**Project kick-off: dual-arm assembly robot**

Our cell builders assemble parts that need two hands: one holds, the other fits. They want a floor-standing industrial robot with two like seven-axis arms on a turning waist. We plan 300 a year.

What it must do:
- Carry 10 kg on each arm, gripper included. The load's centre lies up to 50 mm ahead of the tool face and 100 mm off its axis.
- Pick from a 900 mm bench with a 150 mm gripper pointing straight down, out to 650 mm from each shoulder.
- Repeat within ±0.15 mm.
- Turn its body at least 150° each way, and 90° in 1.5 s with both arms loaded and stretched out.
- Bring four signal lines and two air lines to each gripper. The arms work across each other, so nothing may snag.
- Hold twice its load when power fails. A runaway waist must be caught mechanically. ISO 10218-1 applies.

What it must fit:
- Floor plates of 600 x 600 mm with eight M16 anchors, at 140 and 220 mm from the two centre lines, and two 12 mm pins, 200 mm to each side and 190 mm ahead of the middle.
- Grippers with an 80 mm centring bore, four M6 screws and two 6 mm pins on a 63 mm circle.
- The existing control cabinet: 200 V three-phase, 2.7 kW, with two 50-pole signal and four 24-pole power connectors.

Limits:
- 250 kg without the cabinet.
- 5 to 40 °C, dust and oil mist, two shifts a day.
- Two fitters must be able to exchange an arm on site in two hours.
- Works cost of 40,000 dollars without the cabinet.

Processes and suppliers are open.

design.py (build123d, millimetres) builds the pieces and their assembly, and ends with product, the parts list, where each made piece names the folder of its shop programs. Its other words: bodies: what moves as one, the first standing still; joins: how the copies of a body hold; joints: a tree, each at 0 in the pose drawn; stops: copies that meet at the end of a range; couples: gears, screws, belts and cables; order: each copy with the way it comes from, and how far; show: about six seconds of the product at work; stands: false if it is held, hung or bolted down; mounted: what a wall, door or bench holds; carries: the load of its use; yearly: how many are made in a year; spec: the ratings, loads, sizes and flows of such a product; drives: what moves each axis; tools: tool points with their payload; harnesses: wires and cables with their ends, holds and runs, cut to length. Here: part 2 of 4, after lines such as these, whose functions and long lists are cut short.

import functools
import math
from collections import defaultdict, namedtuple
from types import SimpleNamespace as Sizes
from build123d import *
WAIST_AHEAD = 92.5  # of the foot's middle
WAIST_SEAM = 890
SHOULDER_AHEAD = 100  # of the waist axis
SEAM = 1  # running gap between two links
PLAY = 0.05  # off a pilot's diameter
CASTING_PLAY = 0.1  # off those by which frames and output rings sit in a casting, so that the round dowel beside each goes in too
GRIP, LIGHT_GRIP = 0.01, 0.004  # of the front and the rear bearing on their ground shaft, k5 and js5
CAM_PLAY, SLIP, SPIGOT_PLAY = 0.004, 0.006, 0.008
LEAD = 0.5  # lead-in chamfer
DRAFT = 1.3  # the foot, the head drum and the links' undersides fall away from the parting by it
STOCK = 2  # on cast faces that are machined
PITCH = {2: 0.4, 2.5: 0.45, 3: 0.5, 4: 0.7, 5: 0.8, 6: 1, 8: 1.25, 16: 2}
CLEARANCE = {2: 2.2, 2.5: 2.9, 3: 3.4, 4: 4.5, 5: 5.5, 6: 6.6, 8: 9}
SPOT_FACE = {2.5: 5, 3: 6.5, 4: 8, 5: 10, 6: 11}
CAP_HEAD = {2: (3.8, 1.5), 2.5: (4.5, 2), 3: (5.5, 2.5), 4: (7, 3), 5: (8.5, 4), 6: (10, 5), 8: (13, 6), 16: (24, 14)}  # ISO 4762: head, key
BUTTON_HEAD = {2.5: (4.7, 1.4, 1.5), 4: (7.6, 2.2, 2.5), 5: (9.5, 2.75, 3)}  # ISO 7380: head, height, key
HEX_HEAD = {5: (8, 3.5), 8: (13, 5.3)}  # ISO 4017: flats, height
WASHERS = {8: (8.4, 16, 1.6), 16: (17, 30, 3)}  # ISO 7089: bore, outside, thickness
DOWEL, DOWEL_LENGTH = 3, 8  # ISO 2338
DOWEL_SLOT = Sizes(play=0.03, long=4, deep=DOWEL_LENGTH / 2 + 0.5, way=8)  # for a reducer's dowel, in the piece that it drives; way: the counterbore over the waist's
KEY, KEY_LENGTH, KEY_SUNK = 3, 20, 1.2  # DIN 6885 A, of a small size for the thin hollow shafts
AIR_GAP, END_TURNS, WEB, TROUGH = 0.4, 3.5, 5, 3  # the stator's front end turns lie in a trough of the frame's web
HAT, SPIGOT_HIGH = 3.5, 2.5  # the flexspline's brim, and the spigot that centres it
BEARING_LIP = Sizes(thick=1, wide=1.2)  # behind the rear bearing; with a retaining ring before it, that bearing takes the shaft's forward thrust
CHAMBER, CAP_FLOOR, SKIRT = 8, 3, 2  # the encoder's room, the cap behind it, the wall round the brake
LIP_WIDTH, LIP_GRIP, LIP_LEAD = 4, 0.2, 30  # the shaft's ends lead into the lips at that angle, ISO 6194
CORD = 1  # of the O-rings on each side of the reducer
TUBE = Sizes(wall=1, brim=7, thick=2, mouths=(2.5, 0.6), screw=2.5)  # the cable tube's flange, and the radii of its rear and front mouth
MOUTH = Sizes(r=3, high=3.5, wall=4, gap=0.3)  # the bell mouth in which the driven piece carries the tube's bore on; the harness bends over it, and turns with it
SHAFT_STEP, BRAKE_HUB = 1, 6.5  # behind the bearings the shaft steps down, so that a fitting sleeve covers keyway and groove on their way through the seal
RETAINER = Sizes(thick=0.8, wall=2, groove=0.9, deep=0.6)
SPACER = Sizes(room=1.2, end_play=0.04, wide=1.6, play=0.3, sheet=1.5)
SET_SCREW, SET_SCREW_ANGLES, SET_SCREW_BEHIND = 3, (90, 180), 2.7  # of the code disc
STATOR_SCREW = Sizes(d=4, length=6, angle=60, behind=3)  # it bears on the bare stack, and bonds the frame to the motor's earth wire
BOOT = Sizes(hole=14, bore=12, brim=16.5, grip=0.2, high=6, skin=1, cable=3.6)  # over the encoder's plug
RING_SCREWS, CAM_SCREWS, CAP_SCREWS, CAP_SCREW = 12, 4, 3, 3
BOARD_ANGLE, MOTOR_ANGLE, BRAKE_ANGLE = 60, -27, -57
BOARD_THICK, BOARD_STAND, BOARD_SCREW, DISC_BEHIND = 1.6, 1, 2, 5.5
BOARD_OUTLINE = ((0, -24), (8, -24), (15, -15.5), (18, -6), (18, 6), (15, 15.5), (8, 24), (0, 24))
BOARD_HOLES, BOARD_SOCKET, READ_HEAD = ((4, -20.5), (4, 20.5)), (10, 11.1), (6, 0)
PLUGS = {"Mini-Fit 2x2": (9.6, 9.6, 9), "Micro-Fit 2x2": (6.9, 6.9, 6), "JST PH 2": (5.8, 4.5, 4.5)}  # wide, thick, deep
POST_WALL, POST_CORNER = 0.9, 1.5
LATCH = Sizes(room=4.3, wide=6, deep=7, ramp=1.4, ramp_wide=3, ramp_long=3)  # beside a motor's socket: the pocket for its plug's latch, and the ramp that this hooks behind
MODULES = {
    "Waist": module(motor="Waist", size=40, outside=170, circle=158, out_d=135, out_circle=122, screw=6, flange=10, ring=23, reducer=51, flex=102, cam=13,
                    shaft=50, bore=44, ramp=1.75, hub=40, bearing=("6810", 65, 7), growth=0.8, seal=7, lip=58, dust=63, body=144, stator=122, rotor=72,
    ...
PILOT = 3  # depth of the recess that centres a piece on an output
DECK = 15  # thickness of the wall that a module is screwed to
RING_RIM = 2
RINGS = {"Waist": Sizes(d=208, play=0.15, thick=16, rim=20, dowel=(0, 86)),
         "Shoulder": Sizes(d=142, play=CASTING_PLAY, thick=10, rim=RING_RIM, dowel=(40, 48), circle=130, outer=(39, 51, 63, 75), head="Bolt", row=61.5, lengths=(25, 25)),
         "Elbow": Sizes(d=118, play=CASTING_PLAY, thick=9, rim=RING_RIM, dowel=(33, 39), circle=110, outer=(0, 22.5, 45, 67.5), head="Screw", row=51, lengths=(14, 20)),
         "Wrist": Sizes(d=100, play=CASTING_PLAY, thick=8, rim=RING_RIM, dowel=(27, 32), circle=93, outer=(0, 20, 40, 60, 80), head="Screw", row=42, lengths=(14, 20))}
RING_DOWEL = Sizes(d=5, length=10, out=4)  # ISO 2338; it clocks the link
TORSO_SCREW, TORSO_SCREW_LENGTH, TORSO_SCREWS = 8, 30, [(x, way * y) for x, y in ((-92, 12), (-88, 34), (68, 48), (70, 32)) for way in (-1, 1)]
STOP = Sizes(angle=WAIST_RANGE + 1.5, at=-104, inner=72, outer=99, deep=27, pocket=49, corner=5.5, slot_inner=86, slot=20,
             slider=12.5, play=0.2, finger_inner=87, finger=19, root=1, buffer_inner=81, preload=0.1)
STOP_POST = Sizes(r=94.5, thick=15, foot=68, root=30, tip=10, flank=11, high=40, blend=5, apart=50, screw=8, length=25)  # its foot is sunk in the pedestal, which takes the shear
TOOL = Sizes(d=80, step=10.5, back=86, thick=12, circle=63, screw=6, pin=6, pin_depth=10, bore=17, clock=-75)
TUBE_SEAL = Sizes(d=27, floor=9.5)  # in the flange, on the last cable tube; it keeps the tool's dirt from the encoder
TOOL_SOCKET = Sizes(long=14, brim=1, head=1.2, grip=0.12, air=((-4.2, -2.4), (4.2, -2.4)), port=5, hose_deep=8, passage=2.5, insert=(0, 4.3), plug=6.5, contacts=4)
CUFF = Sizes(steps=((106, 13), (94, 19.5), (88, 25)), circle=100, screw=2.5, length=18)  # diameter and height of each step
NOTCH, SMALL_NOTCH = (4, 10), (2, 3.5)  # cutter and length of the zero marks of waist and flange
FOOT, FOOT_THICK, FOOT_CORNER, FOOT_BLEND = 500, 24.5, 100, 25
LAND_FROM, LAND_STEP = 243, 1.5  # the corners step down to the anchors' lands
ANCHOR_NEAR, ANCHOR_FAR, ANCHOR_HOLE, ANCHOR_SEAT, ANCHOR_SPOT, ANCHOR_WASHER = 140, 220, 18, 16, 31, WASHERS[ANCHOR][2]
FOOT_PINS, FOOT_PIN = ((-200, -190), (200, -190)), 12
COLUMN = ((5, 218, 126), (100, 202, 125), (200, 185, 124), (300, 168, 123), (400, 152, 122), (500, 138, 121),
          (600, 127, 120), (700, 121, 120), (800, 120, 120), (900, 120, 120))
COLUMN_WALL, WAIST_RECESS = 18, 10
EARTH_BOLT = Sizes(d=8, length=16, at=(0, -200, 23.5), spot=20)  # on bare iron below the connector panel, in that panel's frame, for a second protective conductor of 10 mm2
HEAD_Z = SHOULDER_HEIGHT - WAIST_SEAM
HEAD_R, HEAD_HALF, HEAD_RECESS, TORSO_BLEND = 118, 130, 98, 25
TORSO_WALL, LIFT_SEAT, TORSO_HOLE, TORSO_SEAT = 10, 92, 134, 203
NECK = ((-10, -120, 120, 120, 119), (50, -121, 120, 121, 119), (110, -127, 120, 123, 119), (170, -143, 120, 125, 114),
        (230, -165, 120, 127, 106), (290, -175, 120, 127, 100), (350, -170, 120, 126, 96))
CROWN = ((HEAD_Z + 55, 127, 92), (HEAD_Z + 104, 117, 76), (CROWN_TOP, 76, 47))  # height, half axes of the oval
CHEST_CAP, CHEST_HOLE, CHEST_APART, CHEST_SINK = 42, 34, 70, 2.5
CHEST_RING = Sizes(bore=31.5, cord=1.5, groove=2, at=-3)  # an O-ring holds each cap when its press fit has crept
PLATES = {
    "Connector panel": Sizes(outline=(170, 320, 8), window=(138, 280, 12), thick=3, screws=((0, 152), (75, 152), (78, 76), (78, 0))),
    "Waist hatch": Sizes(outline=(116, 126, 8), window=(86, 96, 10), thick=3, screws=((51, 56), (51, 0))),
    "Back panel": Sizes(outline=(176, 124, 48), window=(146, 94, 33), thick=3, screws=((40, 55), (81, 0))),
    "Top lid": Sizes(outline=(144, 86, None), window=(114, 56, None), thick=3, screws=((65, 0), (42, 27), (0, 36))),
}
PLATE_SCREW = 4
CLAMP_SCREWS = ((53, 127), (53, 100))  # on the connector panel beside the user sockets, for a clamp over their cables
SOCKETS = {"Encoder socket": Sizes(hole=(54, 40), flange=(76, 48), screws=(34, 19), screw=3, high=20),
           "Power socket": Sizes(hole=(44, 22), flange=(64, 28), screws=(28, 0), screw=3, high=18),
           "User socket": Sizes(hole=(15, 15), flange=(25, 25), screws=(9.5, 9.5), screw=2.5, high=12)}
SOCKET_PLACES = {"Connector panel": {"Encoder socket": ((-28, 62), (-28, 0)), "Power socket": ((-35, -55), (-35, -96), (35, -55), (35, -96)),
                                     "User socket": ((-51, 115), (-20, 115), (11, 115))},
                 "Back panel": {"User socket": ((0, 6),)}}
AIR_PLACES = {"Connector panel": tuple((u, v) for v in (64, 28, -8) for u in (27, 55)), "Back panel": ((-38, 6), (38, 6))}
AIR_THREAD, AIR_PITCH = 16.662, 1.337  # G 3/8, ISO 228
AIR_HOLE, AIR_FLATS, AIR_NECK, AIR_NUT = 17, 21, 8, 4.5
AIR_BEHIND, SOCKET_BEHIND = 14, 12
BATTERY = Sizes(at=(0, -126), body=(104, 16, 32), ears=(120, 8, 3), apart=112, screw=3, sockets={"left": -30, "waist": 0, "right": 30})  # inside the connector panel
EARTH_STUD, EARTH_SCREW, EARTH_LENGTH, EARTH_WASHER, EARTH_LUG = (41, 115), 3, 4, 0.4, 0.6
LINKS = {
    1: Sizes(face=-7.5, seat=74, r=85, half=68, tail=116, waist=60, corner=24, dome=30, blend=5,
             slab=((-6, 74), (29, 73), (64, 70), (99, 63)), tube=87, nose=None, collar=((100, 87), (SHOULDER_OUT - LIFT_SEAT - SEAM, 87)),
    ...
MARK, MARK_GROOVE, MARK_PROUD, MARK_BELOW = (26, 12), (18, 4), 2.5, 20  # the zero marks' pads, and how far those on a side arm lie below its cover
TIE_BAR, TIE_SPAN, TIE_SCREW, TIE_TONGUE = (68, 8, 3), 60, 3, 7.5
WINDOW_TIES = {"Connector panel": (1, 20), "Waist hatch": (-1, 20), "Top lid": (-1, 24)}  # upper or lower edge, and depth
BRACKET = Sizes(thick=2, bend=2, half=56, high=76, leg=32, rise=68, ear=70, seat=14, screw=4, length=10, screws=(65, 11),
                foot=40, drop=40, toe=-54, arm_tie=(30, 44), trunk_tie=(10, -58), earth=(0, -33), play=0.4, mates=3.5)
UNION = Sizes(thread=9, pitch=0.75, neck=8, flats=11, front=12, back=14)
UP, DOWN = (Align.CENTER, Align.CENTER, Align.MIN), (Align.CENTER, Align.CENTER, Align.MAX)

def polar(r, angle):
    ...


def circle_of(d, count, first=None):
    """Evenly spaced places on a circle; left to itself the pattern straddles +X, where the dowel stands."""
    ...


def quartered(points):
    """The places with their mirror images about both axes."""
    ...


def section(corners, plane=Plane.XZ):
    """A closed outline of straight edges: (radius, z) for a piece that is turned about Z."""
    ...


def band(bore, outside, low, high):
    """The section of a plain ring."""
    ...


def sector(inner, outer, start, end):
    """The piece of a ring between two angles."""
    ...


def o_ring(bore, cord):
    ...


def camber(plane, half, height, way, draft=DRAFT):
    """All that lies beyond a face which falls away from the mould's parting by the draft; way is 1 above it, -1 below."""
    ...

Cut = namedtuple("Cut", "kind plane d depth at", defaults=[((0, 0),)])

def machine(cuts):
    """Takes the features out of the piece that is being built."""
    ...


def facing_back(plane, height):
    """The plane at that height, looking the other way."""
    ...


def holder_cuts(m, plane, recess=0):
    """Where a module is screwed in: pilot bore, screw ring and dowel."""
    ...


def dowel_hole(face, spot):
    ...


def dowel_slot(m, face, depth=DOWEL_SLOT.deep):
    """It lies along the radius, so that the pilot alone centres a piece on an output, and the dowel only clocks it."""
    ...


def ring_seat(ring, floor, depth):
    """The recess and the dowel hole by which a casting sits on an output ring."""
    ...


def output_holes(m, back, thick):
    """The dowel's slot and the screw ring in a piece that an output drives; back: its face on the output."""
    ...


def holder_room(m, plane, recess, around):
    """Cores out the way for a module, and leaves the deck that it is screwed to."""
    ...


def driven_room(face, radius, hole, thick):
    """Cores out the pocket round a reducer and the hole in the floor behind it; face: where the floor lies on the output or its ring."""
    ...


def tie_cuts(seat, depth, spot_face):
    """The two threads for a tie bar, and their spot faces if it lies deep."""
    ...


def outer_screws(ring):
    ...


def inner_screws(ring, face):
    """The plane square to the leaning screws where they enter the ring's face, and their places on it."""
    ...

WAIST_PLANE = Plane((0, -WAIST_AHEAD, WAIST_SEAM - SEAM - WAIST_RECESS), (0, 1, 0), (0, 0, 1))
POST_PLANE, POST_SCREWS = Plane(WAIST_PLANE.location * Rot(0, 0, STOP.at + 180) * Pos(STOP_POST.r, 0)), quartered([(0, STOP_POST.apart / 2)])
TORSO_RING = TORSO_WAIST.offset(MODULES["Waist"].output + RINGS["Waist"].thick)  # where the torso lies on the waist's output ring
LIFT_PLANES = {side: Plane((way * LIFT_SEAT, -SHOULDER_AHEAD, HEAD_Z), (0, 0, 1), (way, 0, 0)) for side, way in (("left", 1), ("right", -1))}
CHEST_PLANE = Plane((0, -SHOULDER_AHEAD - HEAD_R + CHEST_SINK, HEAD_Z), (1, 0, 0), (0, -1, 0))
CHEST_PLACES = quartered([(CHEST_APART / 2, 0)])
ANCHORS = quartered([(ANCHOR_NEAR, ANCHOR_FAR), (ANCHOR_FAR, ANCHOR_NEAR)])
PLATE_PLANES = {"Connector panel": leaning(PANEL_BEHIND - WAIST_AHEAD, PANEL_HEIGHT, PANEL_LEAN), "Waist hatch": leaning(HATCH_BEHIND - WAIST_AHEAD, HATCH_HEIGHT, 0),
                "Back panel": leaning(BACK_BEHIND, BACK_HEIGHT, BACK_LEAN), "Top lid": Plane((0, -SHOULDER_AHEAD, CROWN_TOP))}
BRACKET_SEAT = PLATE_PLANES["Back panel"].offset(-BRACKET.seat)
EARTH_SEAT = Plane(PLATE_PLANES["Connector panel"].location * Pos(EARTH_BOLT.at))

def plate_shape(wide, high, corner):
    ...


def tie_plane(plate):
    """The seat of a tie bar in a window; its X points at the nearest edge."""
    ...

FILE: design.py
def window(plate, depth=30):
    """Adds the opening under a plate to the room that is being built, and leaves the lugs for the tie bar or the plug bracket."""
    extrude(PLATE_PLANES[plate].offset(20) * plate_shape(*PLATES[plate].window), -20 - depth)
    seat, spots = BRACKET_SEAT, quartered([(BRACKET.screws[0] + 15, BRACKET.screws[1])])
    if plate in WINDOW_TIES:
        seat, spots = tie_plane(plate), [(15, -TIE_SPAN / 2), (15, TIE_SPAN / 2)]
    with BuildSketch(seat.offset(STOCK)) as lugs, Locations(spots):
        SlotCenterToCenter(30, 12)
    extrude(lugs.sketch, -13, mode=Mode.SUBTRACT)


def plate_cuts(plate):
    cuts = [Cut("tap", PLATE_PLANES[plate], PLATE_SCREW, 8.5, quartered(PLATES[plate].screws))]
    if plate in WINDOW_TIES:
        cuts += tie_cuts(tie_plane(plate), WINDOW_TIES[plate][1], 16)
    else:
        spots = quartered([BRACKET.screws])
        cuts += [Cut("spot", PLATE_PLANES[plate], 16, BRACKET.seat, spots), Cut("tap", BRACKET_SEAT, BRACKET.screw, 13, spots)]
    return cuts


def flat(plate, sink, margin):
    """All that stands behind a plate's seat on the column."""
    with BuildPart() as block:
        with Locations(PLATE_PLANES[plate].offset(-sink)):
            Box(400, PLATES[plate].outline[1] + 2 * margin, 100, align=UP)
    return block.part


def column(inset):
    with BuildPart() as body:
        for z, r, front in COLUMN:
            with BuildSketch(Plane.XY.offset(z)), Locations((0, r - front - WAIST_AHEAD)):
                Circle(r - inset)
        loft()
    return body.part


@functools.cache
def pedestal_skin():
    half = FOOT / 2
    bow = half * math.tan(math.radians(DRAFT)) / 2
    with BuildPart() as foot:
        with BuildSketch() as plan:
            Polygon((half, bow - half), (half, half - bow), (0, half + bow), (-half, half - bow), (-half, bow - half), (0, -half - bow), align=None)
            fillet([v for v in plan.vertices() if abs(v.X) < 1], 4 * FOOT)
            fillet([v for v in plan.vertices() if abs(v.X) > half - 1], FOOT_CORNER)
        extrude(amount=FOOT_THICK + 2)
        extrude(camber(Plane.XZ, half + 50, FOOT_THICK, 1), FOOT, both=True, mode=Mode.SUBTRACT)
        fillet(foot.faces().sort_by(Axis.Z)[-1].edges(), 5)
    with BuildPart() as lands:
        extrude(camber(Plane.XZ, half + 50, FOOT_THICK - LAND_STEP, 1), half + 50, both=True)
        Box(2 * LAND_FROM, 2 * LAND_FROM, 100, rotation=(0, 0, 45), mode=Mode.SUBTRACT)
    post = column(0)
    with BuildPart() as skin:
        add([foot.part, post])
        fillet(new_edges(foot.part, post, combined=skin.part), FOOT_BLEND)
        split(bisect_by=Plane.XY.offset(WAIST_SEAM - SEAM), keep=Keep.BOTTOM)
        add([lands.part, flat("Connector panel", 0, 5), flat("Waist hatch", 0, 5)], mode=Mode.SUBTRACT)
    return skin.part


@functools.cache
def pedestal_room():
    with BuildPart() as room:
        add(column(COLUMN_WALL))
        extrude(room.faces().sort_by(Axis.Z)[0], 50)
        add([flat(plate, COLUMN_WALL + 2, COLUMN_WALL + 5) for plate in ("Connector panel", "Waist hatch")], mode=Mode.SUBTRACT)
        with Locations(WAIST_PLANE.offset(-DECK - 10)):
            Cylinder(COLUMN[-1][1], 100, align=UP, mode=Mode.SUBTRACT)
        holder_room(MODULES["Waist"], WAIST_PLANE, WAIST_RECESS + 30, COLUMN[-1][1])
        window("Connector panel")
        window("Waist hatch")
    return room.part


def post_pocket():
    """Opens the waist module's recess for the foot of the stop post, whose ends bear on its walls."""
    with BuildSketch() as outline, Locations((-4, 0)):
        RectangleRounded(STOP_POST.thick + 19, STOP_POST.foot + 2 * PLAY, 5.5)
    return outline.sketch


def earth_bolt_cuts():
    return [Cut("spot", EARTH_SEAT.offset(4), EARTH_BOLT.spot, 4), Cut("tap", EARTH_SEAT, EARTH_BOLT.d, EARTH_BOLT.length + 3)]


def pedestal_cuts():
    sole, top = facing_back(Plane.XY, 0), WAIST_PLANE.offset(WAIST_RECESS)
    return [*holder_cuts(MODULES["Waist"], WAIST_PLANE, WAIST_RECESS), *plate_cuts("Connector panel"), *plate_cuts("Waist hatch"),
            *earth_bolt_cuts(), Cut("tap", POST_PLANE, STOP_POST.screw, STOP_POST.length - WAIST_RECESS + 2.5, POST_SCREWS), Cut("notch", top, *NOTCH, [(COLUMN[-1][1], 0)]),
            Cut("drill", sole, ANCHOR_HOLE, FOOT_THICK, ANCHORS), Cut("ream", sole, FOOT_PIN, FOOT_THICK, [(x, -y) for x, y in FOOT_PINS]),
            Cut("spot", Plane.XY.offset(FOOT_THICK), ANCHOR_SPOT, FOOT_THICK - ANCHOR_SEAT, ANCHORS)]


def make_pedestal():
    with BuildPart() as pedestal:
        add(pedestal_skin())
        add(pedestal_room(), mode=Mode.SUBTRACT)
        extrude(POST_PLANE * post_pocket(), WAIST_RECESS, mode=Mode.SUBTRACT)
        machine(pedestal_cuts())
    return pedestal.part


def neck(inset):
    with BuildPart() as body:
        for z, front, back, half, corner in NECK:
            with BuildSketch(Plane.XY.offset(z)), Locations((0, (front + back) / 2)):
                RectangleRounded(2 * (half - inset), back - front - 2 * inset, corner - inset)
        loft()
        slope = PLATE_PLANES["Back panel"].offset(-1.4 * inset)
        split(bisect_by=slope, keep=Keep.BOTTOM)
        fillet(body.faces().filter_by(slope)[0].edges().filter_by_position(Axis.Z, 0, NECK[-1][0] - 1), 14 - inset)
    return body.part


def crown(inset):
    with BuildPart() as body:
        for z, wide, deep in CROWN:
            with BuildSketch(Plane.XY.offset(z)), Locations((0, -SHOULDER_AHEAD)):
                Ellipse(wide - inset, deep - inset)
        loft()
    return body.part


@functools.cache
def torso_skin():
    """Head drum, neck and crown, blended and trimmed to the shoulders' width."""
    with BuildPart() as skin:
        half, axis = HEAD_HALF + 50, Axis((0, -SHOULDER_AHEAD, HEAD_Z), (1, 0, 0))
        with BuildSketch(Plane(axis.position)):
            Rectangle(2 * half, HEAD_R + 1, align=(Align.CENTER, Align.MIN))
            add(camber(Plane.XY, half + 1, HEAD_R, 1), mode=Mode.SUBTRACT)
        revolve(axis=axis)
        for body in (neck(0), crown(0)):
            before = skin.part
            add(body)
            fillet(new_edges(before, body, combined=skin.part), TORSO_BLEND)
        Box(2 * HEAD_HALF, 600, 600, align=UP, mode=Mode.INTERSECT)
        fillet([e for side in skin.faces().filter_by(Plane.YZ).sort_by(SortBy.AREA)[-2:] for e in side.edges()], 6)
        for plane in LIFT_PLANES.values():  # the lifts' zero marks
            with BuildSketch(plane.offset(HEAD_HALF - LIFT_SEAT)), GridLocations(2 * HEAD_RECESS + MARK_GROOVE[1], 0, 2, 1):
                SlotOverall(*MARK_GROOVE)
            extrude(amount=-2, taper=10, mode=Mode.SUBTRACT)
    return skin.part


@functools.cache
def torso_room():
    waist, lift = MODULES["Waist"], MODULES["Shoulder"]
    with BuildPart() as room:
        add(neck(TORSO_WALL))
        split(bisect_by=TORSO_RING.offset(waist.floor + STOCK))
        with Locations((0, -SHOULDER_AHEAD, HEAD_Z)):
            Cylinder(HEAD_R - TORSO_WALL, 2 * LIFT_SEAT, rotation=(0, 90, 0))
        for plane in LIFT_PLANES.values():
            holder_room(lift, plane, HEAD_HALF - LIFT_SEAT, HEAD_RECESS + TORSO_WALL)
            with Locations(plane.offset(STOCK)):
                Cylinder(HEAD_RECESS, HEAD_HALF - LIFT_SEAT + 25, align=UP)
        driven_room(TORSO_RING, NECK[0][3] - TORSO_WALL - 2, TORSO_HOLE, waist.floor)
        window("Back panel")
        window("Top lid", 50)
    return room.part


def torso_cuts():
    waist, lift = MODULES["Waist"], MODULES["Shoulder"]
    face = facing_back(TORSO_RING, 0)
    cuts = [*ring_seat(RINGS["Waist"], face, PILOT), Cut("pocket", face, TORSO_HOLE, waist.floor + STOCK + 1),
            Cut("drill", face, CLEARANCE[TORSO_SCREW], waist.floor + STOCK, TORSO_SCREWS), Cut("notch", facing_back(Plane.XY, 0), *NOTCH, [(0, -NECK[0][2])]),
            Cut("spot", CHEST_PLANE.offset(CHEST_SINK + 1), CHEST_CAP + 1, CHEST_SINK + 1, CHEST_PLACES), Cut("seat", CHEST_PLANE, CHEST_HOLE, TORSO_WALL, CHEST_PLACES),
            *plate_cuts("Back panel"), *plate_cuts("Top lid")]
    for plane in LIFT_PLANES.values():
        cuts += [Cut("pocket", plane.offset(STOCK), 2 * LINKS[1].tube + 4, STOCK), *holder_cuts(lift, plane)]
    return cuts


def waist_screw_seat():
    """The ring inside the torso on which its screws bear."""
    return Cut("pocket", TORSO_RING.offset(MODULES["Waist"].floor + STOCK + 1), TORSO_SEAT, STOCK + 1)


def make_torso():
    with BuildPart() as torso:
        add(torso_skin())
        add(torso_room(), mode=Mode.SUBTRACT)
        machine([*torso_cuts(), waist_screw_seat()])
    return torso.part


def socket_shape(wide, high):
    with BuildSketch() as outline:
        Circle(wide / 2) if wide == high else RectangleRounded(wide, high, 3)
    return outline.sketch


def panel_threads(plate):
    """Diameter, pitch and place of each tapped hole in a panel."""
    holes = []
    for kind, spots in SOCKET_PLACES.get(plate, {}).items():
        s = SOCKETS[kind]
        holes += [(s.screw, PITCH[s.screw], (u + a, v + b)) for u, v in spots for a, b in quartered([s.screws])]
    if plate == "Connector panel":
        holes += [(EARTH_SCREW, PITCH[EARTH_SCREW], EARTH_STUD), *((PLATE_SCREW, PITCH[PLATE_SCREW], spot) for spot in CLAMP_SCREWS)]
        holes += [(BATTERY.screw, PITCH[BATTERY.screw], (BATTERY.at[0] + way * BATTERY.apart / 2, BATTERY.at[1])) for way in (-1, 1)]
    return holes


def plate_blank(plate):
    with BuildSketch() as blank:
        add(plate_shape(*PLATES[plate].outline))
        with Locations(quartered(PLATES[plate].screws)):
            Circle(CLEARANCE[PLATE_SCREW] / 2, mode=Mode.SUBTRACT)
        for kind, spots in SOCKET_PLACES.get(plate, {}).items():
            cut_out = socket_shape(*SOCKETS[kind].hole)
            with Locations(*spots):
                add(cut_out, mode=Mode.SUBTRACT)
        if plate in AIR_PLACES:
            with Locations(*AIR_PLACES[plate]):
                Circle(AIR_HOLE / 2, mode=Mode.SUBTRACT)
    return blank.sketch


def make_plate(plate):
    with BuildPart() as sheet:
        extrude(plate_blank(plate), PLATES[plate].thick)
        for d, _, spot in panel_threads(plate):
            with Locations(spot):
                Hole(d / 2)
    return sheet.part


def chest_cap_section():
    stem = CHEST_HOLE / 2 + 0.04
    return [(0, -7), (stem, -7, 1), (stem, 0), (CHEST_CAP / 2, 0), (CHEST_CAP / 2, 4, 1), (0, 4)]


def make_chest_cap():
    with BuildPart() as cap:
        revolve(section(chest_cap_section()))
        revolve(band(CHEST_RING.bore, CHEST_CAP, CHEST_RING.at - CHEST_RING.groove / 2, CHEST_RING.at + CHEST_RING.groove / 2), mode=Mode.SUBTRACT)
    return cap.part


def make_chest_o_ring():
    return o_ring(CHEST_RING.bore, CHEST_RING.cord)


# ================================================================ made pieces of the joint modules
def frame_section(m):
    seat, pilot, mouth = (m.bearing[1] + SLIP) / 2, (m.body - CASTING_PLAY) / 2, m.step - m.brake / 2
    lip, spigot, front = m.bearing[1] / 2 - BEARING_LIP.wide, (m.spigot - SPIGOT_PLAY) / 2, m.flange + SPIGOT_HIGH
    return [(lip, m.web), (m.stator / 2 - 1, m.web), (m.stator / 2 - 1, m.iron), (m.stator / 2, m.iron), (m.stator / 2, m.step, LEAD),
            (m.brake_d / 2, m.step), (m.brake_d / 2, mouth, LEAD), (pilot - 0.3, mouth, LEAD), (pilot - 0.3, -9), (pilot, -8), (pilot, 0),
            (m.outside / 2, 0, LEAD), (m.outside / 2, m.flange, LEAD), (spigot, m.flange), (spigot, front, 0.3),
            (seat + 3, front), (seat + 3, m.hub, LEAD), (seat, m.hub, LEAD), (seat, m.located), (lip, m.located)]


def stator_screw(m):
    """The radial thread, from the frame's outside to the stack."""
    plane = Plane((0, 0, m.iron - m.stack + STATOR_SCREW.behind), (0, 0, 1), (*polar(1, STATOR_SCREW.angle), 0))
    return Cut("tap", plane.offset(m.body / 2), STATOR_SCREW.d, (m.body - m.stator) / 2 + 2)


def frame_cuts(m):
    back = facing_back(Plane.XY, 0)
    return [Cut("drill", back, CLEARANCE[m.screw], m.flange, circle_of(m.circle, RING_SCREWS)), dowel_hole(back, (m.circle / 2, 0)),
            Cut("tap", facing_back(Plane.XY, m.step), CAP_SCREW, 8, circle_of(m.cap_circle, CAP_SCREWS, 0)), stator_screw(m)]


@functools.cache
def make_frame(size):
    """Holds stator, brake and both shaft bearings; the flexspline is clamped to its flange."""
    m = MODULES[size]
    with BuildPart() as frame:
        revolve(section(frame_section(m)))
        revolve(band(*m.trough, m.web, m.web + TROUGH), mode=Mode.SUBTRACT)
        for z in m.grooves:
            revolve(band(m.shaft, m.bearing[1] + 2 * RETAINER.deep, z, z + RETAINER.groove), mode=Mode.SUBTRACT)
        machine(frame_cuts(m))
    return frame.part


def shaft_section(m, stock=0):
    """From the tail: the neck for brake and rotor, the rear bearing's seat with the seal's track, and the front bearing's seat, each larger than the last; then the cam's seat.
    stock: left for grinding on the seats and the seals' tracks."""
    neck, track, seat, slide = (d / 2 + stock for d in (m.neck - PLAY, m.shaft + LIGHT_GRIP, m.shaft + GRIP, m.shaft - CAM_PLAY))
    bore, end, shoulder, slope = m.bore / 2, m.shaft / 2 - m.ramp + stock / 2, m.shaft / 2 + 1.2, math.tan(math.radians(LIP_LEAD))
    tail, front, under, tip = m.core - DISC_BEHIND - 1, m.hub - m.bearing[2], m.cam_seat - m.collar, m.output + m.tip
    return [(bore, tail, 0.3), (end, tail), (neck, tail + (neck - end) / slope), (neck, m.located - (track - neck) / slope), (track, m.located), (track, front - 1), (seat, front),
            (seat, m.hub), (shoulder, m.hub), (shoulder, under), (m.shaft / 2 + 6.5, under, 0.3), (m.shaft / 2 + 6.5, m.cam_seat, 0.3),
            (slide, m.cam_seat), (slide, tip - (slide - end) / slope), (end, tip), (bore, tip, 0.3)]


def shaft_cuts(m):
    return [Cut("tap", Plane.XY.offset(m.cam_seat), m.cam_screw, m.collar + 1, circle_of(m.cam_circle, CAM_SCREWS))]


def key_plane(m):
    """The floor of the keyway, under rotor and brake hub."""
    return Plane((m.neck / 2 - KEY_SUNK, 0, m.step - 5 + KEY_LENGTH / 2), (0, 0, 1), (1, 0, 0))


@functools.cache
def make_shaft(size):
    m = MODULES[size]
    with BuildPart() as shaft:
        revolve(section(shaft_section(m)))
        revolve(band(m.neck - 2 * RETAINER.deep, m.shaft, m.step - BRAKE_HUB - RETAINER.groove, m.step - BRAKE_HUB), mode=Mode.SUBTRACT)
        with BuildSketch(key_plane(m)):
            SlotOverall(KEY_LENGTH, KEY)
        extrude(amount=KEY, mode=Mode.SUBTRACT)
        machine(shaft_cuts(m))
    return shaft.part


def spacer_blank(size):
    outside = MODULES[size].bearing[1] - SPACER.play
    with BuildSketch() as outline:
        Circle(outside / 2)
        Circle(outside / 2 - SPACER.wide, mode=Mode.SUBTRACT)
    return outline.sketch


@functools.cache
def make_bearing_spacer(size):
    """It bears on the front bearing's outer ring only."""
    with BuildPart() as spacer:
        extrude(spacer_blank(size), SPACER.room - SPACER.end_play)
    return spacer.part


def board_place(m):
    return Rot(0, 0, BOARD_ANGLE) * Pos(m.board_r, 0, m.core - BOARD_STAND) * Rot(180, 0, 0)


def socket_place(m, angle):
    """The mouth of the motor's or the brake's socket, flush with the rear cap."""
    return Rot(0, 0, angle) * Pos(m.socket_r, 0, m.rear) * Rot(180, 0, 0)


def rear_cap_section(m):
    hole, outside, lip = (m.tube + 2 * PLAY) / 2, m.body / 2 - 0.3, m.core + m.brake / 2 - 0.5
    return [(hole, m.rear, 0.3), (outside, m.rear, 1), (outside, lip, 0.3), (m.brake_d / 2, lip, LEAD), (m.brake_d / 2, m.rear + CAP_FLOOR), (hole, m.rear + CAP_FLOOR)]


def boot_place(m):
    """On the rear cap, over the encoder's socket."""
    x, y, _ = (board_place(m) * Pos(*BOARD_SOCKET)).position
    return Pos(x, y, m.rear) * Rot(180, 0, 0)


def posts(m):
    """Plug and place of the motor's and the brake's socket."""
    return (m.plug, socket_place(m, MOTOR_ANGLE)), ("JST PH 2", socket_place(m, BRAKE_ANGLE))

def latch_room(plug):
    return LATCH.room + POST_WALL if "Fit" in plug else 0


def post_outline(plug, play=0):
    """Round a socket and, toward -Y, the pocket for its plug's latch."""
    wide, thick, _ = PLUGS[plug]
    return Pos(0, -latch_room(plug) / 2) * plate_shape(thick + 2 * (POST_WALL + play), wide + latch_room(plug) + 2 * (POST_WALL + play), POST_CORNER)


def rear_cap_cuts(m):
    back = facing_back(Plane.XY, m.rear)
    return [Cut("drill", back, CLEARANCE[CAP_SCREW], CAP_FLOOR, circle_of(m.cap_circle, CAP_SCREWS, 0)), Cut("drill", Plane(boot_place(m)), BOOT.hole, CAP_FLOOR),
            Cut("tap", back, TUBE.screw, CAP_FLOOR + 1, m.tube_screws)]


@functools.cache
def make_rear_cap(size):
    """It shuts the encoder in; the sockets' posts fill their windows."""
    m = MODULES[size]
    with BuildPart() as cap:
        revolve(section(rear_cap_section(m)))
        for plug, place in posts(m):
            extrude(place * post_outline(plug, 2 * PLAY), -CAP_FLOOR, mode=Mode.SUBTRACT)
        machine(rear_cap_cuts(m))
    return cap.part


def cable_tube_section(m):
    r, back, front = m.tube / 2, m.rear - TUBE.thick, m.output + m.nose
    return [(r - TUBE.wall, back), (r + TUBE.brim, back, LEAD), (r + TUBE.brim, m.rear), (r, m.rear), (r, front, 0.3), (r - TUBE.wall, front)]


def cable_tube_cuts(m):
    return [Cut("drill", facing_back(Plane.XY, m.rear - TUBE.thick), CLEARANCE[TUBE.screw], TUBE.thick, m.tube_screws)]


@functools.cache
def make_cable_tube(size):
    """Its flange is screwed to the rear cap, and its nose is a plain bearing in the driven piece. The harness slides in it, so both mouths are rounded."""
    m = MODULES[size]
    with BuildPart() as tube:
        revolve(section(cable_tube_section(m)))
        for end, radius in zip((0, -1), TUBE.mouths):
            fillet(tube.faces().sort_by(Axis.Z)[end].inner_wires()[0].edges(), radius)
        machine(cable_tube_cuts(m))
    return tube.part


def seal_bore(m):
    """From the guide of the cable tube, round the shaft's tip and through the seat of the shaft seal, to the face on the output."""
    return [(m.tube / 2 + 0.2, m.tip + 0.5), (m.shaft / 2 + 0.5, m.tip + 0.5), (m.shaft / 2 + 0.5, LIP_WIDTH + 0.5), (m.lip / 2, LIP_WIDTH + 0.5), (m.lip / 2, 0, LEAD)]


def sunk_screws(m, thick):
    """The holes of a plate on an output, with the screws' heads below its face."""
    return [*output_holes(m, facing_back(Plane.XY, 0), thick),
            Cut("spot", Plane.XY.offset(thick), SPOT_FACE[m.screw], thick - sunk_grip(m, thick), circle_of(m.out_circle, RING_SCREWS))]


def sunk_grip(m, thick):
    return thick - m.screw - 0.5


def output_ring_section(size):
    m, ring = MODULES[size], RINGS[size]
    r, boss, step = (ring.d - ring.play) / 2, m.tube / 2 + MOUTH.wall, m.hot_nose + MOUTH.gap
    return [*seal_bore(m), (m.out_d / 2, 0), (m.out_d / 2, -ring.rim, LEAD), (r, -ring.rim, LEAD), (r, ring.thick, LEAD),
            (boss, ring.thick), (boss, m.mouth, LEAD), (m.way / 2, m.mouth), (m.way / 2, step), (m.tube / 2 + 0.2, step)]


def output_ring_cuts(size):
    m, ring = MODULES[size], RINGS[size]
    face, through = Plane.XY.offset(ring.thick), ring.thick + RING_RIM + 2.5
    cuts = [*sunk_screws(m, ring.thick), Cut("ream", face, RING_DOWEL.d, RING_DOWEL.length - RING_DOWEL.out, [ring.dowel])]
    if size == "Waist":  # no small cutter reaches past its deep rim, so its dowel's slot is cut through from the front
        slot = dowel_slot(m, Plane.XY.offset(DOWEL_SLOT.deep), DOWEL_SLOT.deep + LEAD)
        return [*cuts[1:], slot, Cut("spot", face, DOWEL_SLOT.way, ring.thick - DOWEL_SLOT.deep, slot.at),
                Cut("tap", face, TORSO_SCREW, TORSO_SCREW_LENGTH - m.floor + 3, TORSO_SCREWS)]
    entry, row = inner_screws(ring, face)
    return cuts + [Cut("tap", face, m.screw, through, outer_screws(ring)), Cut("tap", entry.offset(1), m.screw, through + 1, row)]


STOP_FLOOR = Pos(0, 0, RINGS["Waist"].thick - STOP.deep) * Rot(0, 0, STOP.at)  # in the waist's output ring


def stop_pocket(inner, half):
    with BuildSketch() as outline:
        add(sector(inner, STOP.outer, -half, half))
        fillet(outline.vertices(), STOP.corner)
    return outline.sketch


@functools.cache
def make_output_ring(size):
    with BuildPart() as ring:
        revolve(section(output_ring_section(size)))
        fillet(ring.faces().sort_by(Axis.Z)[-1].inner_wires()[0].edges(), MOUTH.r)
        if size == "Waist":
            extrude(STOP_FLOOR * stop_pocket(STOP.inner, STOP.pocket), STOP.deep, (0, 0, 1), mode=Mode.SUBTRACT)
            extrude(STOP_FLOOR * stop_pocket(STOP.slot_inner, STOP.slot), STOP.finger, (0, 0, -1), mode=Mode.SUBTRACT)
        machine(output_ring_cuts(size))
    return ring.part


def slider_outline():
    return sector(STOP.inner + STOP.play, STOP.outer - STOP.play, -STOP.slider, STOP.slider)


def finger_outline():
    """Each flank lies flat on the post's at the stop's angle; the slider's rim trims the outer end."""
    short = math.radians(180 - STOP.angle)
    half = [(x, x * math.tan(short) - STOP_POST.tip / 2 / math.cos(short)) for x in (STOP.outer + 2, STOP.finger_inner)]
    return half + [(x, -y) for x, y in reversed(half)]


def make_waist_stop():
    """The slider, about the waist's axis; it stands on z = 0, and its finger hangs down."""
    with BuildPart() as slider:
        with Locations((STOP.finger_inner, 0)):
            Box(60, 60, STOP.deep - STOP.play, align=UP)
        extrude(section(finger_outline(), Plane.XY), STOP.finger, (0, 0, -1))
        fillet(slider.faces().filter_by(Plane.XY).sort_by(Axis.Z)[1].inner_wires()[0].edges(), STOP.root)
        extrude(slider_outline(), STOP.deep, both=True, mode=Mode.INTERSECT)
    return slider.part


def buffer_outline():
    """From the slider to the pocket's end, along its outer wall; it bulges into the room inside it."""
    with BuildSketch() as outline:
        add(sector(STOP.buffer_inner, STOP.outer, STOP.slider - STOP.preload, STOP.pocket))
        fillet(outline.vertices().sort_by(Axis.Y)[-1], STOP.corner)
    return outline.sketch


@functools.cache
def make_stop_buffer():
    """Polyurethane of 75 Shore D; turned over, it serves on the other side."""
    with BuildPart() as buffer:
        extrude(buffer_outline(), (STOP.deep - STOP.play) / 2, both=True)
    return buffer.part


def stop_post_outline():
    """The post's side, from one end of its foot over the tip to the other."""
    p = STOP_POST
    half = [(p.foot / 2, 0), (p.foot / 2, WAIST_RECESS), (p.root / 2, WAIST_RECESS), (p.tip / 2, p.high - p.flank), (p.tip / 2, p.high)]
    return half + [(-y, z) for y, z in reversed(half)]


def stop_post_cuts():
    return [Cut("drill", facing_back(Plane.XY, 0), CLEARANCE[STOP_POST.screw], WAIST_RECESS, POST_SCREWS)]


def make_stop_post():
    p = STOP_POST
    with BuildPart() as post:
        extrude(section(stop_post_outline(), Plane.YZ), p.thick / 2, both=True)
        fillet([e for e in post.edges().filter_by(Axis.X) if abs(e.center().Y) < p.root and e.center().Z < p.high - 1], p.blend)
        machine(stop_post_cuts())
    return post.part


def tool_flange_section():
    m, step = MODULES["Flange"], TOOL.thick - TOOL.step
    lip = m.hot_nose + TOOL_SOCKET.brim + MOUTH.gap
    return [(m.tube / 2 + 0.2, TUBE_SEAL.floor), (TUBE_SEAL.d / 2, TUBE_SEAL.floor), (TUBE_SEAL.d / 2, LIP_WIDTH + 0.5, LEAD), *seal_bore(m)[-2:],
            (m.out_d / 2, 0), (m.out_d / 2, -RING_RIM, LEAD), (TOOL.back / 2, -RING_RIM, LEAD), (TOOL.back / 2, step, LEAD), (TOOL.d / 2, step),
            (TOOL.d / 2, TOOL.thick, 1), (TOOL.bore / 2, TOOL.thick, LEAD), (TOOL.bore / 2, lip), (m.tube / 2 + 0.2, lip)]


def tool_flange_cuts():
    face = Plane.XY.offset(TOOL.thick)
    return [*sunk_screws(MODULES["Flange"], TOOL.thick), Cut("tap", face, TOOL.screw, TOOL.thick + 4, circle_of(TOOL.circle, 4, 30)),
            Cut("ream", face, TOOL.pin, TOOL.pin_depth, circle_of(TOOL.circle, 2, 90)),
            Cut("notch", facing_back(Plane.XY, -RING_RIM), *SMALL_NOTCH, [polar(TOOL.back / 2, 90 + TOOL.clock)])]


@functools.cache
def make_tool_flange():
    with BuildPart() as flange:
        revolve(section(tool_flange_section()))
        machine(tool_flange_cuts())
    return flange.part


def wrist_cuff_section():
    m = MODULES["Flange"]
    (wide, low), (middle, mid), (narrow, high) = CUFF.steps
    bore, heads, mouth = (m.outside + 2 * PLAY) / 2, m.flange + m.ring + m.screw + 0.5, m.out_d / 2 + 0.5
    return [(bore, 0, LEAD), (wide / 2, 0, LEAD), (wide / 2, low, LEAD), (middle / 2, low), (middle / 2, mid, 1), (narrow / 2, mid),
            (narrow / 2, high, LEAD), (mouth, high, LEAD), (mouth, heads), (bore, heads)]


def wrist_cuff_cuts():
    narrow, high = CUFF.steps[-1]
    return [Cut("drill", facing_back(Plane.XY, 0), CLEARANCE[CUFF.screw], CUFF.steps[0][1], circle_of(CUFF.circle, RING_SCREWS, 0)),
            Cut("notch", Plane.XY.offset(high), *SMALL_NOTCH, [(0, -narrow / 2)])]


@functools.cache
def make_wrist_cuff():
    with BuildPart() as cuff:
        revolve(section(wrist_cuff_section()))
        machine(wrist_cuff_cuts())
    return cuff.part


@functools.cache
def make_encoder_board():
    with BuildPart() as board:
        with BuildSketch():
            Polygon(*BOARD_OUTLINE, align=None)
            with Locations(*BOARD_HOLES):
                Circle(CLEARANCE[BOARD_SCREW] / 2, mode=Mode.SUBTRACT)
        extrude(amount=BOARD_THICK)
    return board.part


# ================================================================ bought pieces
def oring_groove(bore, z, way):
    return band(bore - 0.4, bore + 2.4, z, z + way * 0.8)


def roller_track(m, gap):
    """The crossed rollers' vee, from the back of the bearing to its front."""
    r, z, size = m.out_d / 2 + 0.3, m.flange + (HAT + 0.5 + m.ring) / 2, m.ring / 5 + gap
    return [(r, z - size), (r - size, z), (r, z + size)]


@functools.cache
def make_flexspline(size):
    m = MODULES[size]
    r, brim = m.flex / 2, m.flange + HAT
    with BuildPart() as hat:
        revolve(section([(m.spigot / 2, m.flange), (m.outside / 2, m.flange), (m.outside / 2, brim), (r - 0.3, brim), (r - 0.3, m.cam_seat - 1), (r, m.cam_seat),
                         (r, m.output - 2), (r - 0.8, m.output - 2), (r - 0.8, brim - 0.5), (m.spigot / 2, brim - 0.5)]))
        revolve(oring_groove(m.orings["frame"], m.flange, 1), mode=Mode.SUBTRACT)
        machine([Cut("drill", Plane.XY.offset(brim), CLEARANCE[m.screw], HAT, circle_of(m.circle, RING_SCREWS))])
    return hat.part


@functools.cache
def make_output_bearing(size):
    """Outer ring and rollers of the crossed-roller bearing."""
    m = MODULES[size]
    track, back, front = roller_track(m, 0), m.flange + HAT, m.flange + m.ring
    with BuildPart() as ring:
        revolve(section([(m.outside / 2, front, 0.3), (m.outside / 2, back), (track[0][0], back), *track, (track[0][0], front)]))
        machine([Cut("drill", Plane.XY.offset(front), CLEARANCE[m.screw], m.ring, circle_of(m.circle, RING_SCREWS))])
    return ring.part


def output_threads(m):
    return Cut("tap", Plane.XY.offset(m.output), m.screw, 2 * m.screw + 2, circle_of(m.out_circle, RING_SCREWS))


@functools.cache
def make_circular_spline(size):
    """The output; it is also the inner ring of the crossed-roller bearing."""
    m = MODULES[size]
    r, teeth, back = (m.out_d - PLAY) / 2, m.flex / 2 + 0.1, m.flange + HAT + 0.5
    with BuildPart() as spline:
        revolve(section([(teeth + 2, back), (r, back), (r, m.output, LEAD), (teeth, m.output), (teeth, m.cam_seat - 1), (teeth + 2, m.cam_seat - 3)]))
        revolve(section(roller_track(m, 0.04)), mode=Mode.SUBTRACT)
        revolve(oring_groove(m.orings["output"], m.output, -1), mode=Mode.SUBTRACT)
        machine([output_threads(m), Cut("ream", Plane.XY.offset(m.output), DOWEL, DOWEL_LENGTH / 2, [(m.out_circle / 2, 0)])])
    return spline.part


@functools.cache
def make_wave_generator(size):
    """The cam with its flexible ball bearing."""
    m = MODULES[size]
    outside, front = m.flex - 1.7, m.cam_seat + m.cam
    with BuildPart() as cam:
        revolve(band(m.shaft, outside, m.cam_seat, front))
        for z, way in ((m.cam_seat, 1), (front, -1)):
            revolve(band(0.82 * outside, 0.95 * outside, z, z + way * m.cam / 4), mode=Mode.SUBTRACT)
        spots = circle_of(m.cam_circle, CAM_SCREWS)
        machine([Cut("drill", Plane.XY.offset(front), CLEARANCE[m.cam_screw], m.cam, spots),
                 Cut("spot", Plane.XY.offset(front), 2 * m.cam_screw, m.cam - m.collar, spots)])
    return cam.part


def socket_post(plug, place, length):
    """A keyed socket on its post, added to the piece that is being built."""
    wide, thick, deep = PLUGS[plug]
    extrude(place * post_outline(plug), -length)
    with Locations(place):
        Box(thick + 0.2, wide + 0.2, deep + 0.2, align=DOWN, mode=Mode.SUBTRACT)
        with Locations((thick / 2, 0)):
            Box(1, 2, deep, align=DOWN, mode=Mode.SUBTRACT)
    if latch_room(plug):
        wall = -wide / 2 - POST_WALL
        with Locations(place * Pos(0, wall - LATCH.room / 2)):
            Box(LATCH.wide, LATCH.room, LATCH.deep, align=DOWN, mode=Mode.SUBTRACT)
        extrude(place * section([(wall, 0), (wall - LATCH.ramp, -LATCH.ramp_long), (wall, -LATCH.ramp_long)], Plane.YZ), LATCH.ramp_wide / 2, both=True)


@functools.cache
def make_stator(size):
    """Twelve wound teeth; the leads run back through the brake to their socket."""
    m = MODULES[size]
    bore, back = m.rotor + 2 * AIR_GAP, m.iron - m.stack
    coil = (m.stator - bore) / 2 - 4
    with BuildPart() as stator:
        revolve(band(bore, m.stator - PLAY, back, m.iron))
        with Locations((0, 0, back + m.stack / 2)):
            with PolarLocations(bore / 2 + 1.5 + coil / 2, 12, MOTOR_ANGLE):
                Box(coil, bore / 4, m.stack + 2 * END_TURNS)
            with PolarLocations(bore / 2, 12, MOTOR_ANGLE + 15):
                Box(3, 1, m.stack, mode=Mode.SUBTRACT)
        with Locations(Rot(0, 0, MOTOR_ANGLE) * Pos(m.socket_r - 2, 0, m.step)):
            Box(2, 6, 4)
        socket_post(*posts(m)[0], m.step - 0.5 - m.rear)
    return stator.part


def keyway(m):
    with Locations((m.neck / 2 - KEY_SUNK + KEY / 2, 0)):
        Box(KEY + 0.3, KEY + 0.02, 200, mode=Mode.SUBTRACT)


@functools.cache
def make_rotor(size):
    """A steel yoke with fourteen magnets; its collar bears on the rear bearing's inner ring."""
    m = MODULES[size]
    r, bore = m.shaft / 2, m.neck / 2
    with BuildPart() as rotor:
        revolve(section([(bore, m.step), (r + 3, m.step), (r + 3, m.iron - m.stack), (m.rotor / 2, m.iron - m.stack), (m.rotor / 2, m.iron),
                         (r + 3, m.iron), (r + 3, m.web - 1), (r + 1.2, m.web - 1), (r + 1.2, m.located), (r + 0.1, m.located), (bore, m.located - 1.2)]))
        with Locations((0, 0, m.iron)), PolarLocations(m.rotor / 2, 14):
            Box(4, 1, m.stack, align=DOWN, mode=Mode.SUBTRACT)
        keyway(m)
    return rotor.part


def board_threads(m):
    return Cut("tap", Plane(board_place(m)), BOARD_SCREW, 4.5, BOARD_HOLES)


@functools.cache
def make_brake(size):
    """End plate, armature and field core; the core's back carries the dust seal, the encoder board and three pillars for the cap."""
    m = MODULES[size]
    inner, lining, outer = m.shaft / 2 + 4, m.lining, (m.brake_d - PLAY) / 2
    pillars, (motor, own) = circle_of(m.cap_circle, CAP_SCREWS, 0), posts(m)
    with BuildPart() as brake:
        revolve(section([(inner, m.step), (outer, m.step, 0.3), (outer, m.core, 0.3), (m.dust / 2, m.core, 0.3), (m.dust / 2, m.core + LIP_WIDTH), (inner, m.core + LIP_WIDTH),
                         (inner, m.step - 6.3), (lining, m.step - 6.3), (lining, m.step - 6),
                         (inner, m.step - 6), (inner, m.step - 4.1), (lining, m.step - 4.1), (lining, m.step - 1.9), (inner, m.step - 1.9)]))
        with Locations([(u, v, m.core) for u, v in pillars]):
            Cylinder(2.8, CHAMBER, align=DOWN)
        with Locations([board_place(m) * Pos(*spot) for spot in BOARD_HOLES]):
            Cylinder(2.2, BOARD_STAND, align=DOWN)
        socket_post(*own, m.core - m.rear)
        extrude(motor[1] * post_outline(m.plug, 2 * PLAY), m.rear - m.step, mode=Mode.SUBTRACT)
        machine([Cut("drill", Plane.XY.offset(m.step), CLEARANCE[CAP_SCREW], m.brake + CHAMBER, pillars), board_threads(m)])
    return brake.part


@functools.cache
def make_brake_disc(size):
    m = MODULES[size]
    with BuildPart() as disc:
        revolve(band(m.neck, m.shaft + 7, m.step - BRAKE_HUB, m.step))
        revolve(band(m.neck, 2 * m.lining - 1, m.step - 4, m.step - 2))
        keyway(m)
    return disc.part


def set_screw_threads(m):
    return [Cut("tap", Plane((*polar(m.code_hub / 2, angle), m.core - SET_SCREW_BEHIND), (0, 0, 1), (*polar(1, angle), 0)), SET_SCREW, SET_SCREW + 0.2) for angle in SET_SCREW_ANGLES]


@functools.cache
def make_code_disc(size):
    """The slit disc on its hub, which stops on the shaft's circlip and carries the dust seal's lip and the turn counter's magnet ring."""
    m = MODULES[size]
    z = m.core - DISC_BEHIND
    with BuildPart() as disc:
        revolve(section([(m.neck / 2, z - 1), (m.code_hub / 2, z - 1), (m.code_hub / 2, m.clip, LEAD), (m.neck / 2, m.clip)]))
        revolve(band(m.neck, 2 * (m.board_r + READ_HEAD[0]), z - 0.5, z))
        revolve(band(m.neck, m.code_hub + 2, z, z + 1.2))
        machine(set_screw_threads(m))
    return disc.part


@functools.cache
def make_read_head():
    """A fork with the detector under the disc and the lamp over it."""
    slit = DISC_BEHIND - BOARD_STAND - BOARD_THICK
    with BuildPart() as head:
        Box(8, 6, 4.9, align=UP)
        with Locations((-2, 0, slit - 0.4)):
            Box(6, 6, 1.3, align=UP, mode=Mode.SUBTRACT)
    return head.part


def race(m):
    return m.shaft + 0.36 * (m.bearing[1] - m.shaft)


def ball_track(m, gap):
    r, z, size = race(m) / 2 + 0.2, m.bearing[2] / 2, 0.7 + gap
    return [(r, z - size), (r - size, z), (r, z + size)]


@functools.cache
def make_bearing_inner(size):
    m = MODULES[size]
    with BuildPart() as ring:
        revolve(section([(m.shaft / 2, 0, 0.3), (race(m) / 2, 0), (race(m) / 2, m.bearing[2]), (m.shaft / 2, m.bearing[2], 0.3)]))
        revolve(section(ball_track(m, 0.04)), mode=Mode.SUBTRACT)
    return ring.part


@functools.cache
def make_bearing_outer(size):
    m = MODULES[size]
    _, outside, wide = m.bearing
    track = ball_track(m, 0)
    with BuildPart() as ring:
        revolve(section([(outside / 2, wide, 0.3), (outside / 2, 0, 0.3), (track[0][0], 0), *track, (track[0][0], wide)]))
    return ring.part


@functools.cache
def make_retaining_ring(size):
    outside = MODULES[size].bearing[1] + 2 * RETAINER.deep
    with BuildPart() as ring:
        revolve(band(outside - 2 * RETAINER.wall, outside, 0, RETAINER.thick), revolution_arc=330)
    return ring.part


@functools.cache
def make_shaft_circlip(size):
    bore = MODULES[size].neck - 2 * RETAINER.deep
    with BuildPart() as ring:
        revolve(band(bore, bore + 2 * RETAINER.wall, 0, RETAINER.thick), revolution_arc=330)
    return ring.part


@functools.cache
def make_lip_seal(bore, outside, wide):
    r, R = bore / 2 - LIP_GRIP, (outside + LIP_GRIP) / 2
    with BuildPart() as seal:
        revolve(section([(r + 0.6, 0), (R, 0, 0.3), (R, wide), (R - 1, wide), (R - 1, 1), (r + 1.4, 1), (r + 1.2, wide - 0.6), (r, wide - 0.6), (r, wide - 1.8)]))
    return seal.part


def make_motor_seal(size):
    return make_lip_seal(MODULES[size].shaft, MODULES[size].bearing[1], MODULES[size].seal)


def make_dust_seal(size):
    return make_lip_seal(MODULES[size].code_hub, MODULES[size].dust, LIP_WIDTH)


def make_tube_seal():
    return make_lip_seal(MODULES["Flange"].tube, TUBE_SEAL.d, LIP_WIDTH)


def make_output_seal(size):
    return make_lip_seal(MODULES[size].shaft, MODULES[size].lip, LIP_WIDTH)


@functools.cache
def make_oring(size, where):
    return o_ring(MODULES[size].orings[where], CORD)


@functools.cache
def make_key():
    with BuildPart() as key:
        with BuildSketch():
            SlotOverall(KEY_LENGTH, KEY)
        extrude(amount=KEY)
    return key.part


@functools.cache
def make_dowel(d, length):
    with BuildPart() as pin:
        revolve(section([(0, 0), (d / 2, 0, 0.3), (d / 2, length, 0.3), (0, length)]))
    return pin.part


def hexagon(across, z):
    with BuildSketch(Plane.XY.offset(z)) as outline:
        RegularPolygon(across / 2, 6, major_radius=False)
    return outline.sketch


@functools.cache
def make_screw(d, length):
    head, key = CAP_HEAD[d]
    with BuildPart() as screw:
        revolve(section([(0, -length), (d / 2, -length, min(0.12 * d, 0.6)), (d / 2, 0), (head / 2, 0), (head / 2, d, 0.1 * d), (0, d)]))
        extrude(hexagon(key, d), -0.55 * d, mode=Mode.SUBTRACT)
    return screw.part


@functools.cache
def make_button_screw(d, length):
    head, high, key = BUTTON_HEAD[d]
    with BuildPart() as screw:
        with BuildSketch(Plane.XZ):
            with BuildLine():
                Polyline((0.62 * key, high), (0, high), (0, -length), (0.38 * d, -length), (d / 2, 0.12 * d - length), (d / 2, 0), (head / 2, 0), (head / 2, 0.15 * high))
                RadiusArc((head / 2, 0.15 * high), (0.62 * key, high), -d)
            make_face()
        revolve()
        extrude(hexagon(key, high), -0.6 * high, mode=Mode.SUBTRACT)
    return screw.part


@functools.cache
def make_bolt(d, length):
    flats, high = HEX_HEAD[d]
    with BuildPart() as bolt:
        extrude(hexagon(flats, 0), high)
        revolve(section([(0, 0), (0.6 * flats, 0, 0.09 * flats), (0.6 * flats, high, 0.09 * flats), (0, high)]), mode=Mode.INTERSECT)
        revolve(section([(0, -length), (d / 2, -length, 0.6), (d / 2, 0), (0, 0)]))
    return bolt.part


@functools.cache
def make_set_screw(d, length):
    with BuildPart() as screw:
        revolve(section([(0, -length), (d / 2, -length, 0.5), (d / 2, 0, 0.3), (0, 0)]))  # ISO 4026
        extrude(hexagon(d / 2, 0), -0.4 * length, mode=Mode.SUBTRACT)
    return screw.part


@functools.cache
def make_washer(d):
    bore, outside, thick = WASHERS[d]
    with BuildPart() as washer:
        revolve(band(bore, outside, 0, thick))
    return washer.part


@functools.cache
def make_earth_screw():
    """With its captive lock washer, DIN 6900-4, whose teeth are left off"""
    screw = Pos(0, 0, EARTH_WASHER) * make_screw(EARTH_SCREW, EARTH_LENGTH)
    with BuildPart() as unit:
        add(screw)
        Cylinder(EARTH_SCREW, EARTH_WASHER, align=UP)
    return unit.part


@functools.cache
def make_socket(kind):
    """A flanged panel socket; z = 0 is the panel's outer face."""
    s = SOCKETS[kind]
    wide, high = s.hole
    with BuildPart() as socket:
        with BuildSketch():
            RectangleRounded(*s.flange, 3)
            with Locations(quartered([s.screws])):
                Circle(CLEARANCE[s.screw] / 2, mode=Mode.SUBTRACT)
        extrude(amount=3)
        extrude(Pos(0, 0, -SOCKET_BEHIND) * socket_shape(wide - 0.6, high - 0.6), SOCKET_BEHIND + s.high)
        extrude(Pos(0, 0, s.high) * socket_shape(wide - 3.5, high - 3.5), -8, mode=Mode.SUBTRACT)
        extrude(Pos(0, 0, s.high - 8) * socket_shape(wide - 7, high - 7), 6)
    return socket.part


@functools.cache
def make_air_port():
    """Bulkhead union: Rc 3/8 (ISO 7-1) with its plug outside, a G 3/8 neck for its nut, a push-in end for 4 mm hose inside."""
    with BuildPart() as port:
        extrude(hexagon(AIR_FLATS, 0), 13)
        Cylinder(AIR_THREAD / 2, AIR_NECK, align=DOWN)
        Cylinder(5, AIR_BEHIND, align=DOWN)
        Cylinder(8.3, 15, align=UP)
        extrude(hexagon(8, 15), -5, mode=Mode.SUBTRACT)
        Cylinder(2, AIR_BEHIND, align=DOWN, mode=Mode.SUBTRACT)
    return port.part


@functools.cache
def make_air_port_nut():
    with BuildPart() as nut:
        extrude(hexagon(AIR_FLATS, 0), AIR_NUT)
        Hole(AIR_THREAD / 2)
    return nut.part


@functools.cache
def make_hose_union():
    """A push-in end for the hose on each side; z = 0 is the face that bears on the plug bracket."""
    u = UNION
    with BuildPart() as union:
        extrude(hexagon(u.flats, 0), 4)
        revolve(section([(0, -u.back), (3.7, -u.back, 0.3), (3.7, -u.neck), (u.thread / 2, -u.neck, LEAD), (u.thread / 2, 0), (4, 0), (4, u.front, 0.3), (0, u.front)]))
        machine([Cut("drill", mouth, HOSE, 10) for mouth in (Plane.XY.offset(u.front), facing_back(Plane.XY, -u.back))])
        Hole(TOOL_SOCKET.passage / 2)
    return union.part


def tool_ports():
    s = TOOL_SOCKET
    return Cut("tap", Plane.XY.offset(s.brim + s.head), s.port, s.port, s.air)


@functools.cache
def make_tool_socket():
    """z = 0 is the nose of the cable tube."""
    m, s = MODULES["Flange"], TOOL_SOCKET
    body, head, top = (m.way + s.grip) / 2, TOOL.bore / 2 - 0.3, s.brim + s.head
    back = facing_back(Plane.XY, -s.long)
    with BuildPart() as socket:
        revolve(section([(0, -s.long), (body, -s.long, LEAD), (body, 0), (m.tube / 2, 0), (m.tube / 2, s.brim, 0.3), (head, s.brim), (head, top, 0.3), (0, top)]))
        with BuildSketch(Plane.XY.offset(top)), Locations(s.insert):
            Circle(s.plug / 2)
            Circle(s.plug / 2 - 0.7, mode=Mode.SUBTRACT)
            with PolarLocations(1.6, s.contacts):
                Circle(0.4)
        extrude(amount=-s.port, mode=Mode.SUBTRACT)
        behind = [(x, -y) for x, y in s.air]
        machine([tool_ports(), Cut("drill", back, HOSE, s.hose_deep, behind)])
        machine([Cut("drill", back, s.passage, s.long, behind)])
    return socket.part


@functools.cache
def make_encoder_boot():
    """It is threaded on the cable, and pushed into the rear cap over the plug."""
    neck, top = BOOT.hole / 2 + BOOT.grip, BOOT.high
    with BuildPart() as boot:
        revolve(section([(BOOT.bore / 2, -CAP_FLOOR), (neck, -CAP_FLOOR, LEAD), (neck, 0), (BOOT.brim / 2, 0), (BOOT.brim / 2, BOOT.skin), (neck, BOOT.skin), (neck, top, 1),
                         (BOOT.cable / 2, top), (BOOT.cable / 2, top - BOOT.skin), (BOOT.bore / 2, top - BOOT.skin)]))
    return boot.part


def make_battery_pack():
    """z = 0 is the face that lies on the panel."""
    wide, thick, deep = PLUGS["JST PH 2"]
    with BuildPart() as pack:
        extrude(plate_shape(*BATTERY.body[:2], 3), BATTERY.body[2])
        extrude(plate_shape(*BATTERY.ears[:2], 3), BATTERY.ears[2])
        with GridLocations(BATTERY.apart, 0, 2, 1):
            Hole(CLEARANCE[BATTERY.screw] / 2)
        with Locations([(u, 0, BATTERY.body[2]) for u in BATTERY.sockets.values()]):
            Box(wide + 0.2, thick + 0.2, deep + 0.2, align=DOWN, mode=Mode.SUBTRACT)
    return pack.part


# ================================================================ where each copy stands, and the order of assembly
PLACES, BODIES = defaultdict(list), defaultdict(list, base=[])
ORDER, JOINS, JOINTS, COUPLES, DRIVES, TOOLS = [], [], [], [], [], []
SERVOS, TIES, PORTS, EARTHS, TOOL_SOCKETS = {}, {}, {}, {}, {}  # what the harnesses plug into and are tied to
SCREW_LENGTHS = (5, 6, 8, 10, 12, 14, 16, 20, 25, 30, 35)
TORSO = Pos(0, -WAIST_AHEAD, WAIST_SEAM)
LINK_TURNS = {1: Rot(0, 180, 0), 2: Rot(0, 0, 0), 3: Rot(0, 0, 180), 4: Rot(180, 0, 0), 5: Rot(0, 180, 0), 6: Rot(0, 0, 0)}
FLIP = Rot(180, 0, 0)


def point(place, x=0, y=0, z=0):
    return [round(v, 3) for v in (place * Pos(x, y, z)).position]


def heading(place, x=0, y=0, z=1):
    return [round(v, 7) for v in ((place * Pos(x, y, z)).position - place.position).normalized()]


def also(steps, body, piece, place):
    """One more copy in the last step."""
    PLACES[piece].append(place)
    name = f"{piece}-{len(PLACES[piece])}"
    BODIES[body].append(name)
    steps[-1]["put"].append(name)
    return name


def put(steps, body, piece, place, way=(0, 0, 1), travel=130):
    """A step that brings one copy from that side of its own frame."""
    steps.append({"put": [], "from": heading(place, *way), "travel": travel} if steps else {"put": []})
    return also(steps, body, piece, place)


def put_round_corner(steps, body, piece, place, moves):
    """A step of several straight moves in the copy's own frame, from its place outward."""
    steps.append({"put": [], "path": [[round(math.hypot(*move) * v, 3) for v in heading(place, *move)] for move in moves]})
    return also(steps, body, piece, place)


def put_ring(steps, body, piece, face, spots, travel=60):
    """A step that brings a pattern of copies straight down onto a face."""
    steps.append({"put": [], "from": heading(face), "travel": travel})
    return [also(steps, body, piece, face * Pos(u, v)) for u, v in spots]


def screws(steps, body, d, length, face, spots, reach=45, head="Screw"):
    """reach: how far the straight driver goes in."""
    return put_ring(steps, body, f"{head} M{d}x{length}", face, spots, length + reach)


def long_enough(d, grip):
    return min(length for length in SCREW_LENGTHS if length >= grip + 1.3 * d)


def put_group(steps, name, own_steps, way, travel):
    steps += [{"group": name, "steps": own_steps}, {"put": [f"@{name}"], "from": way, "travel": travel}]
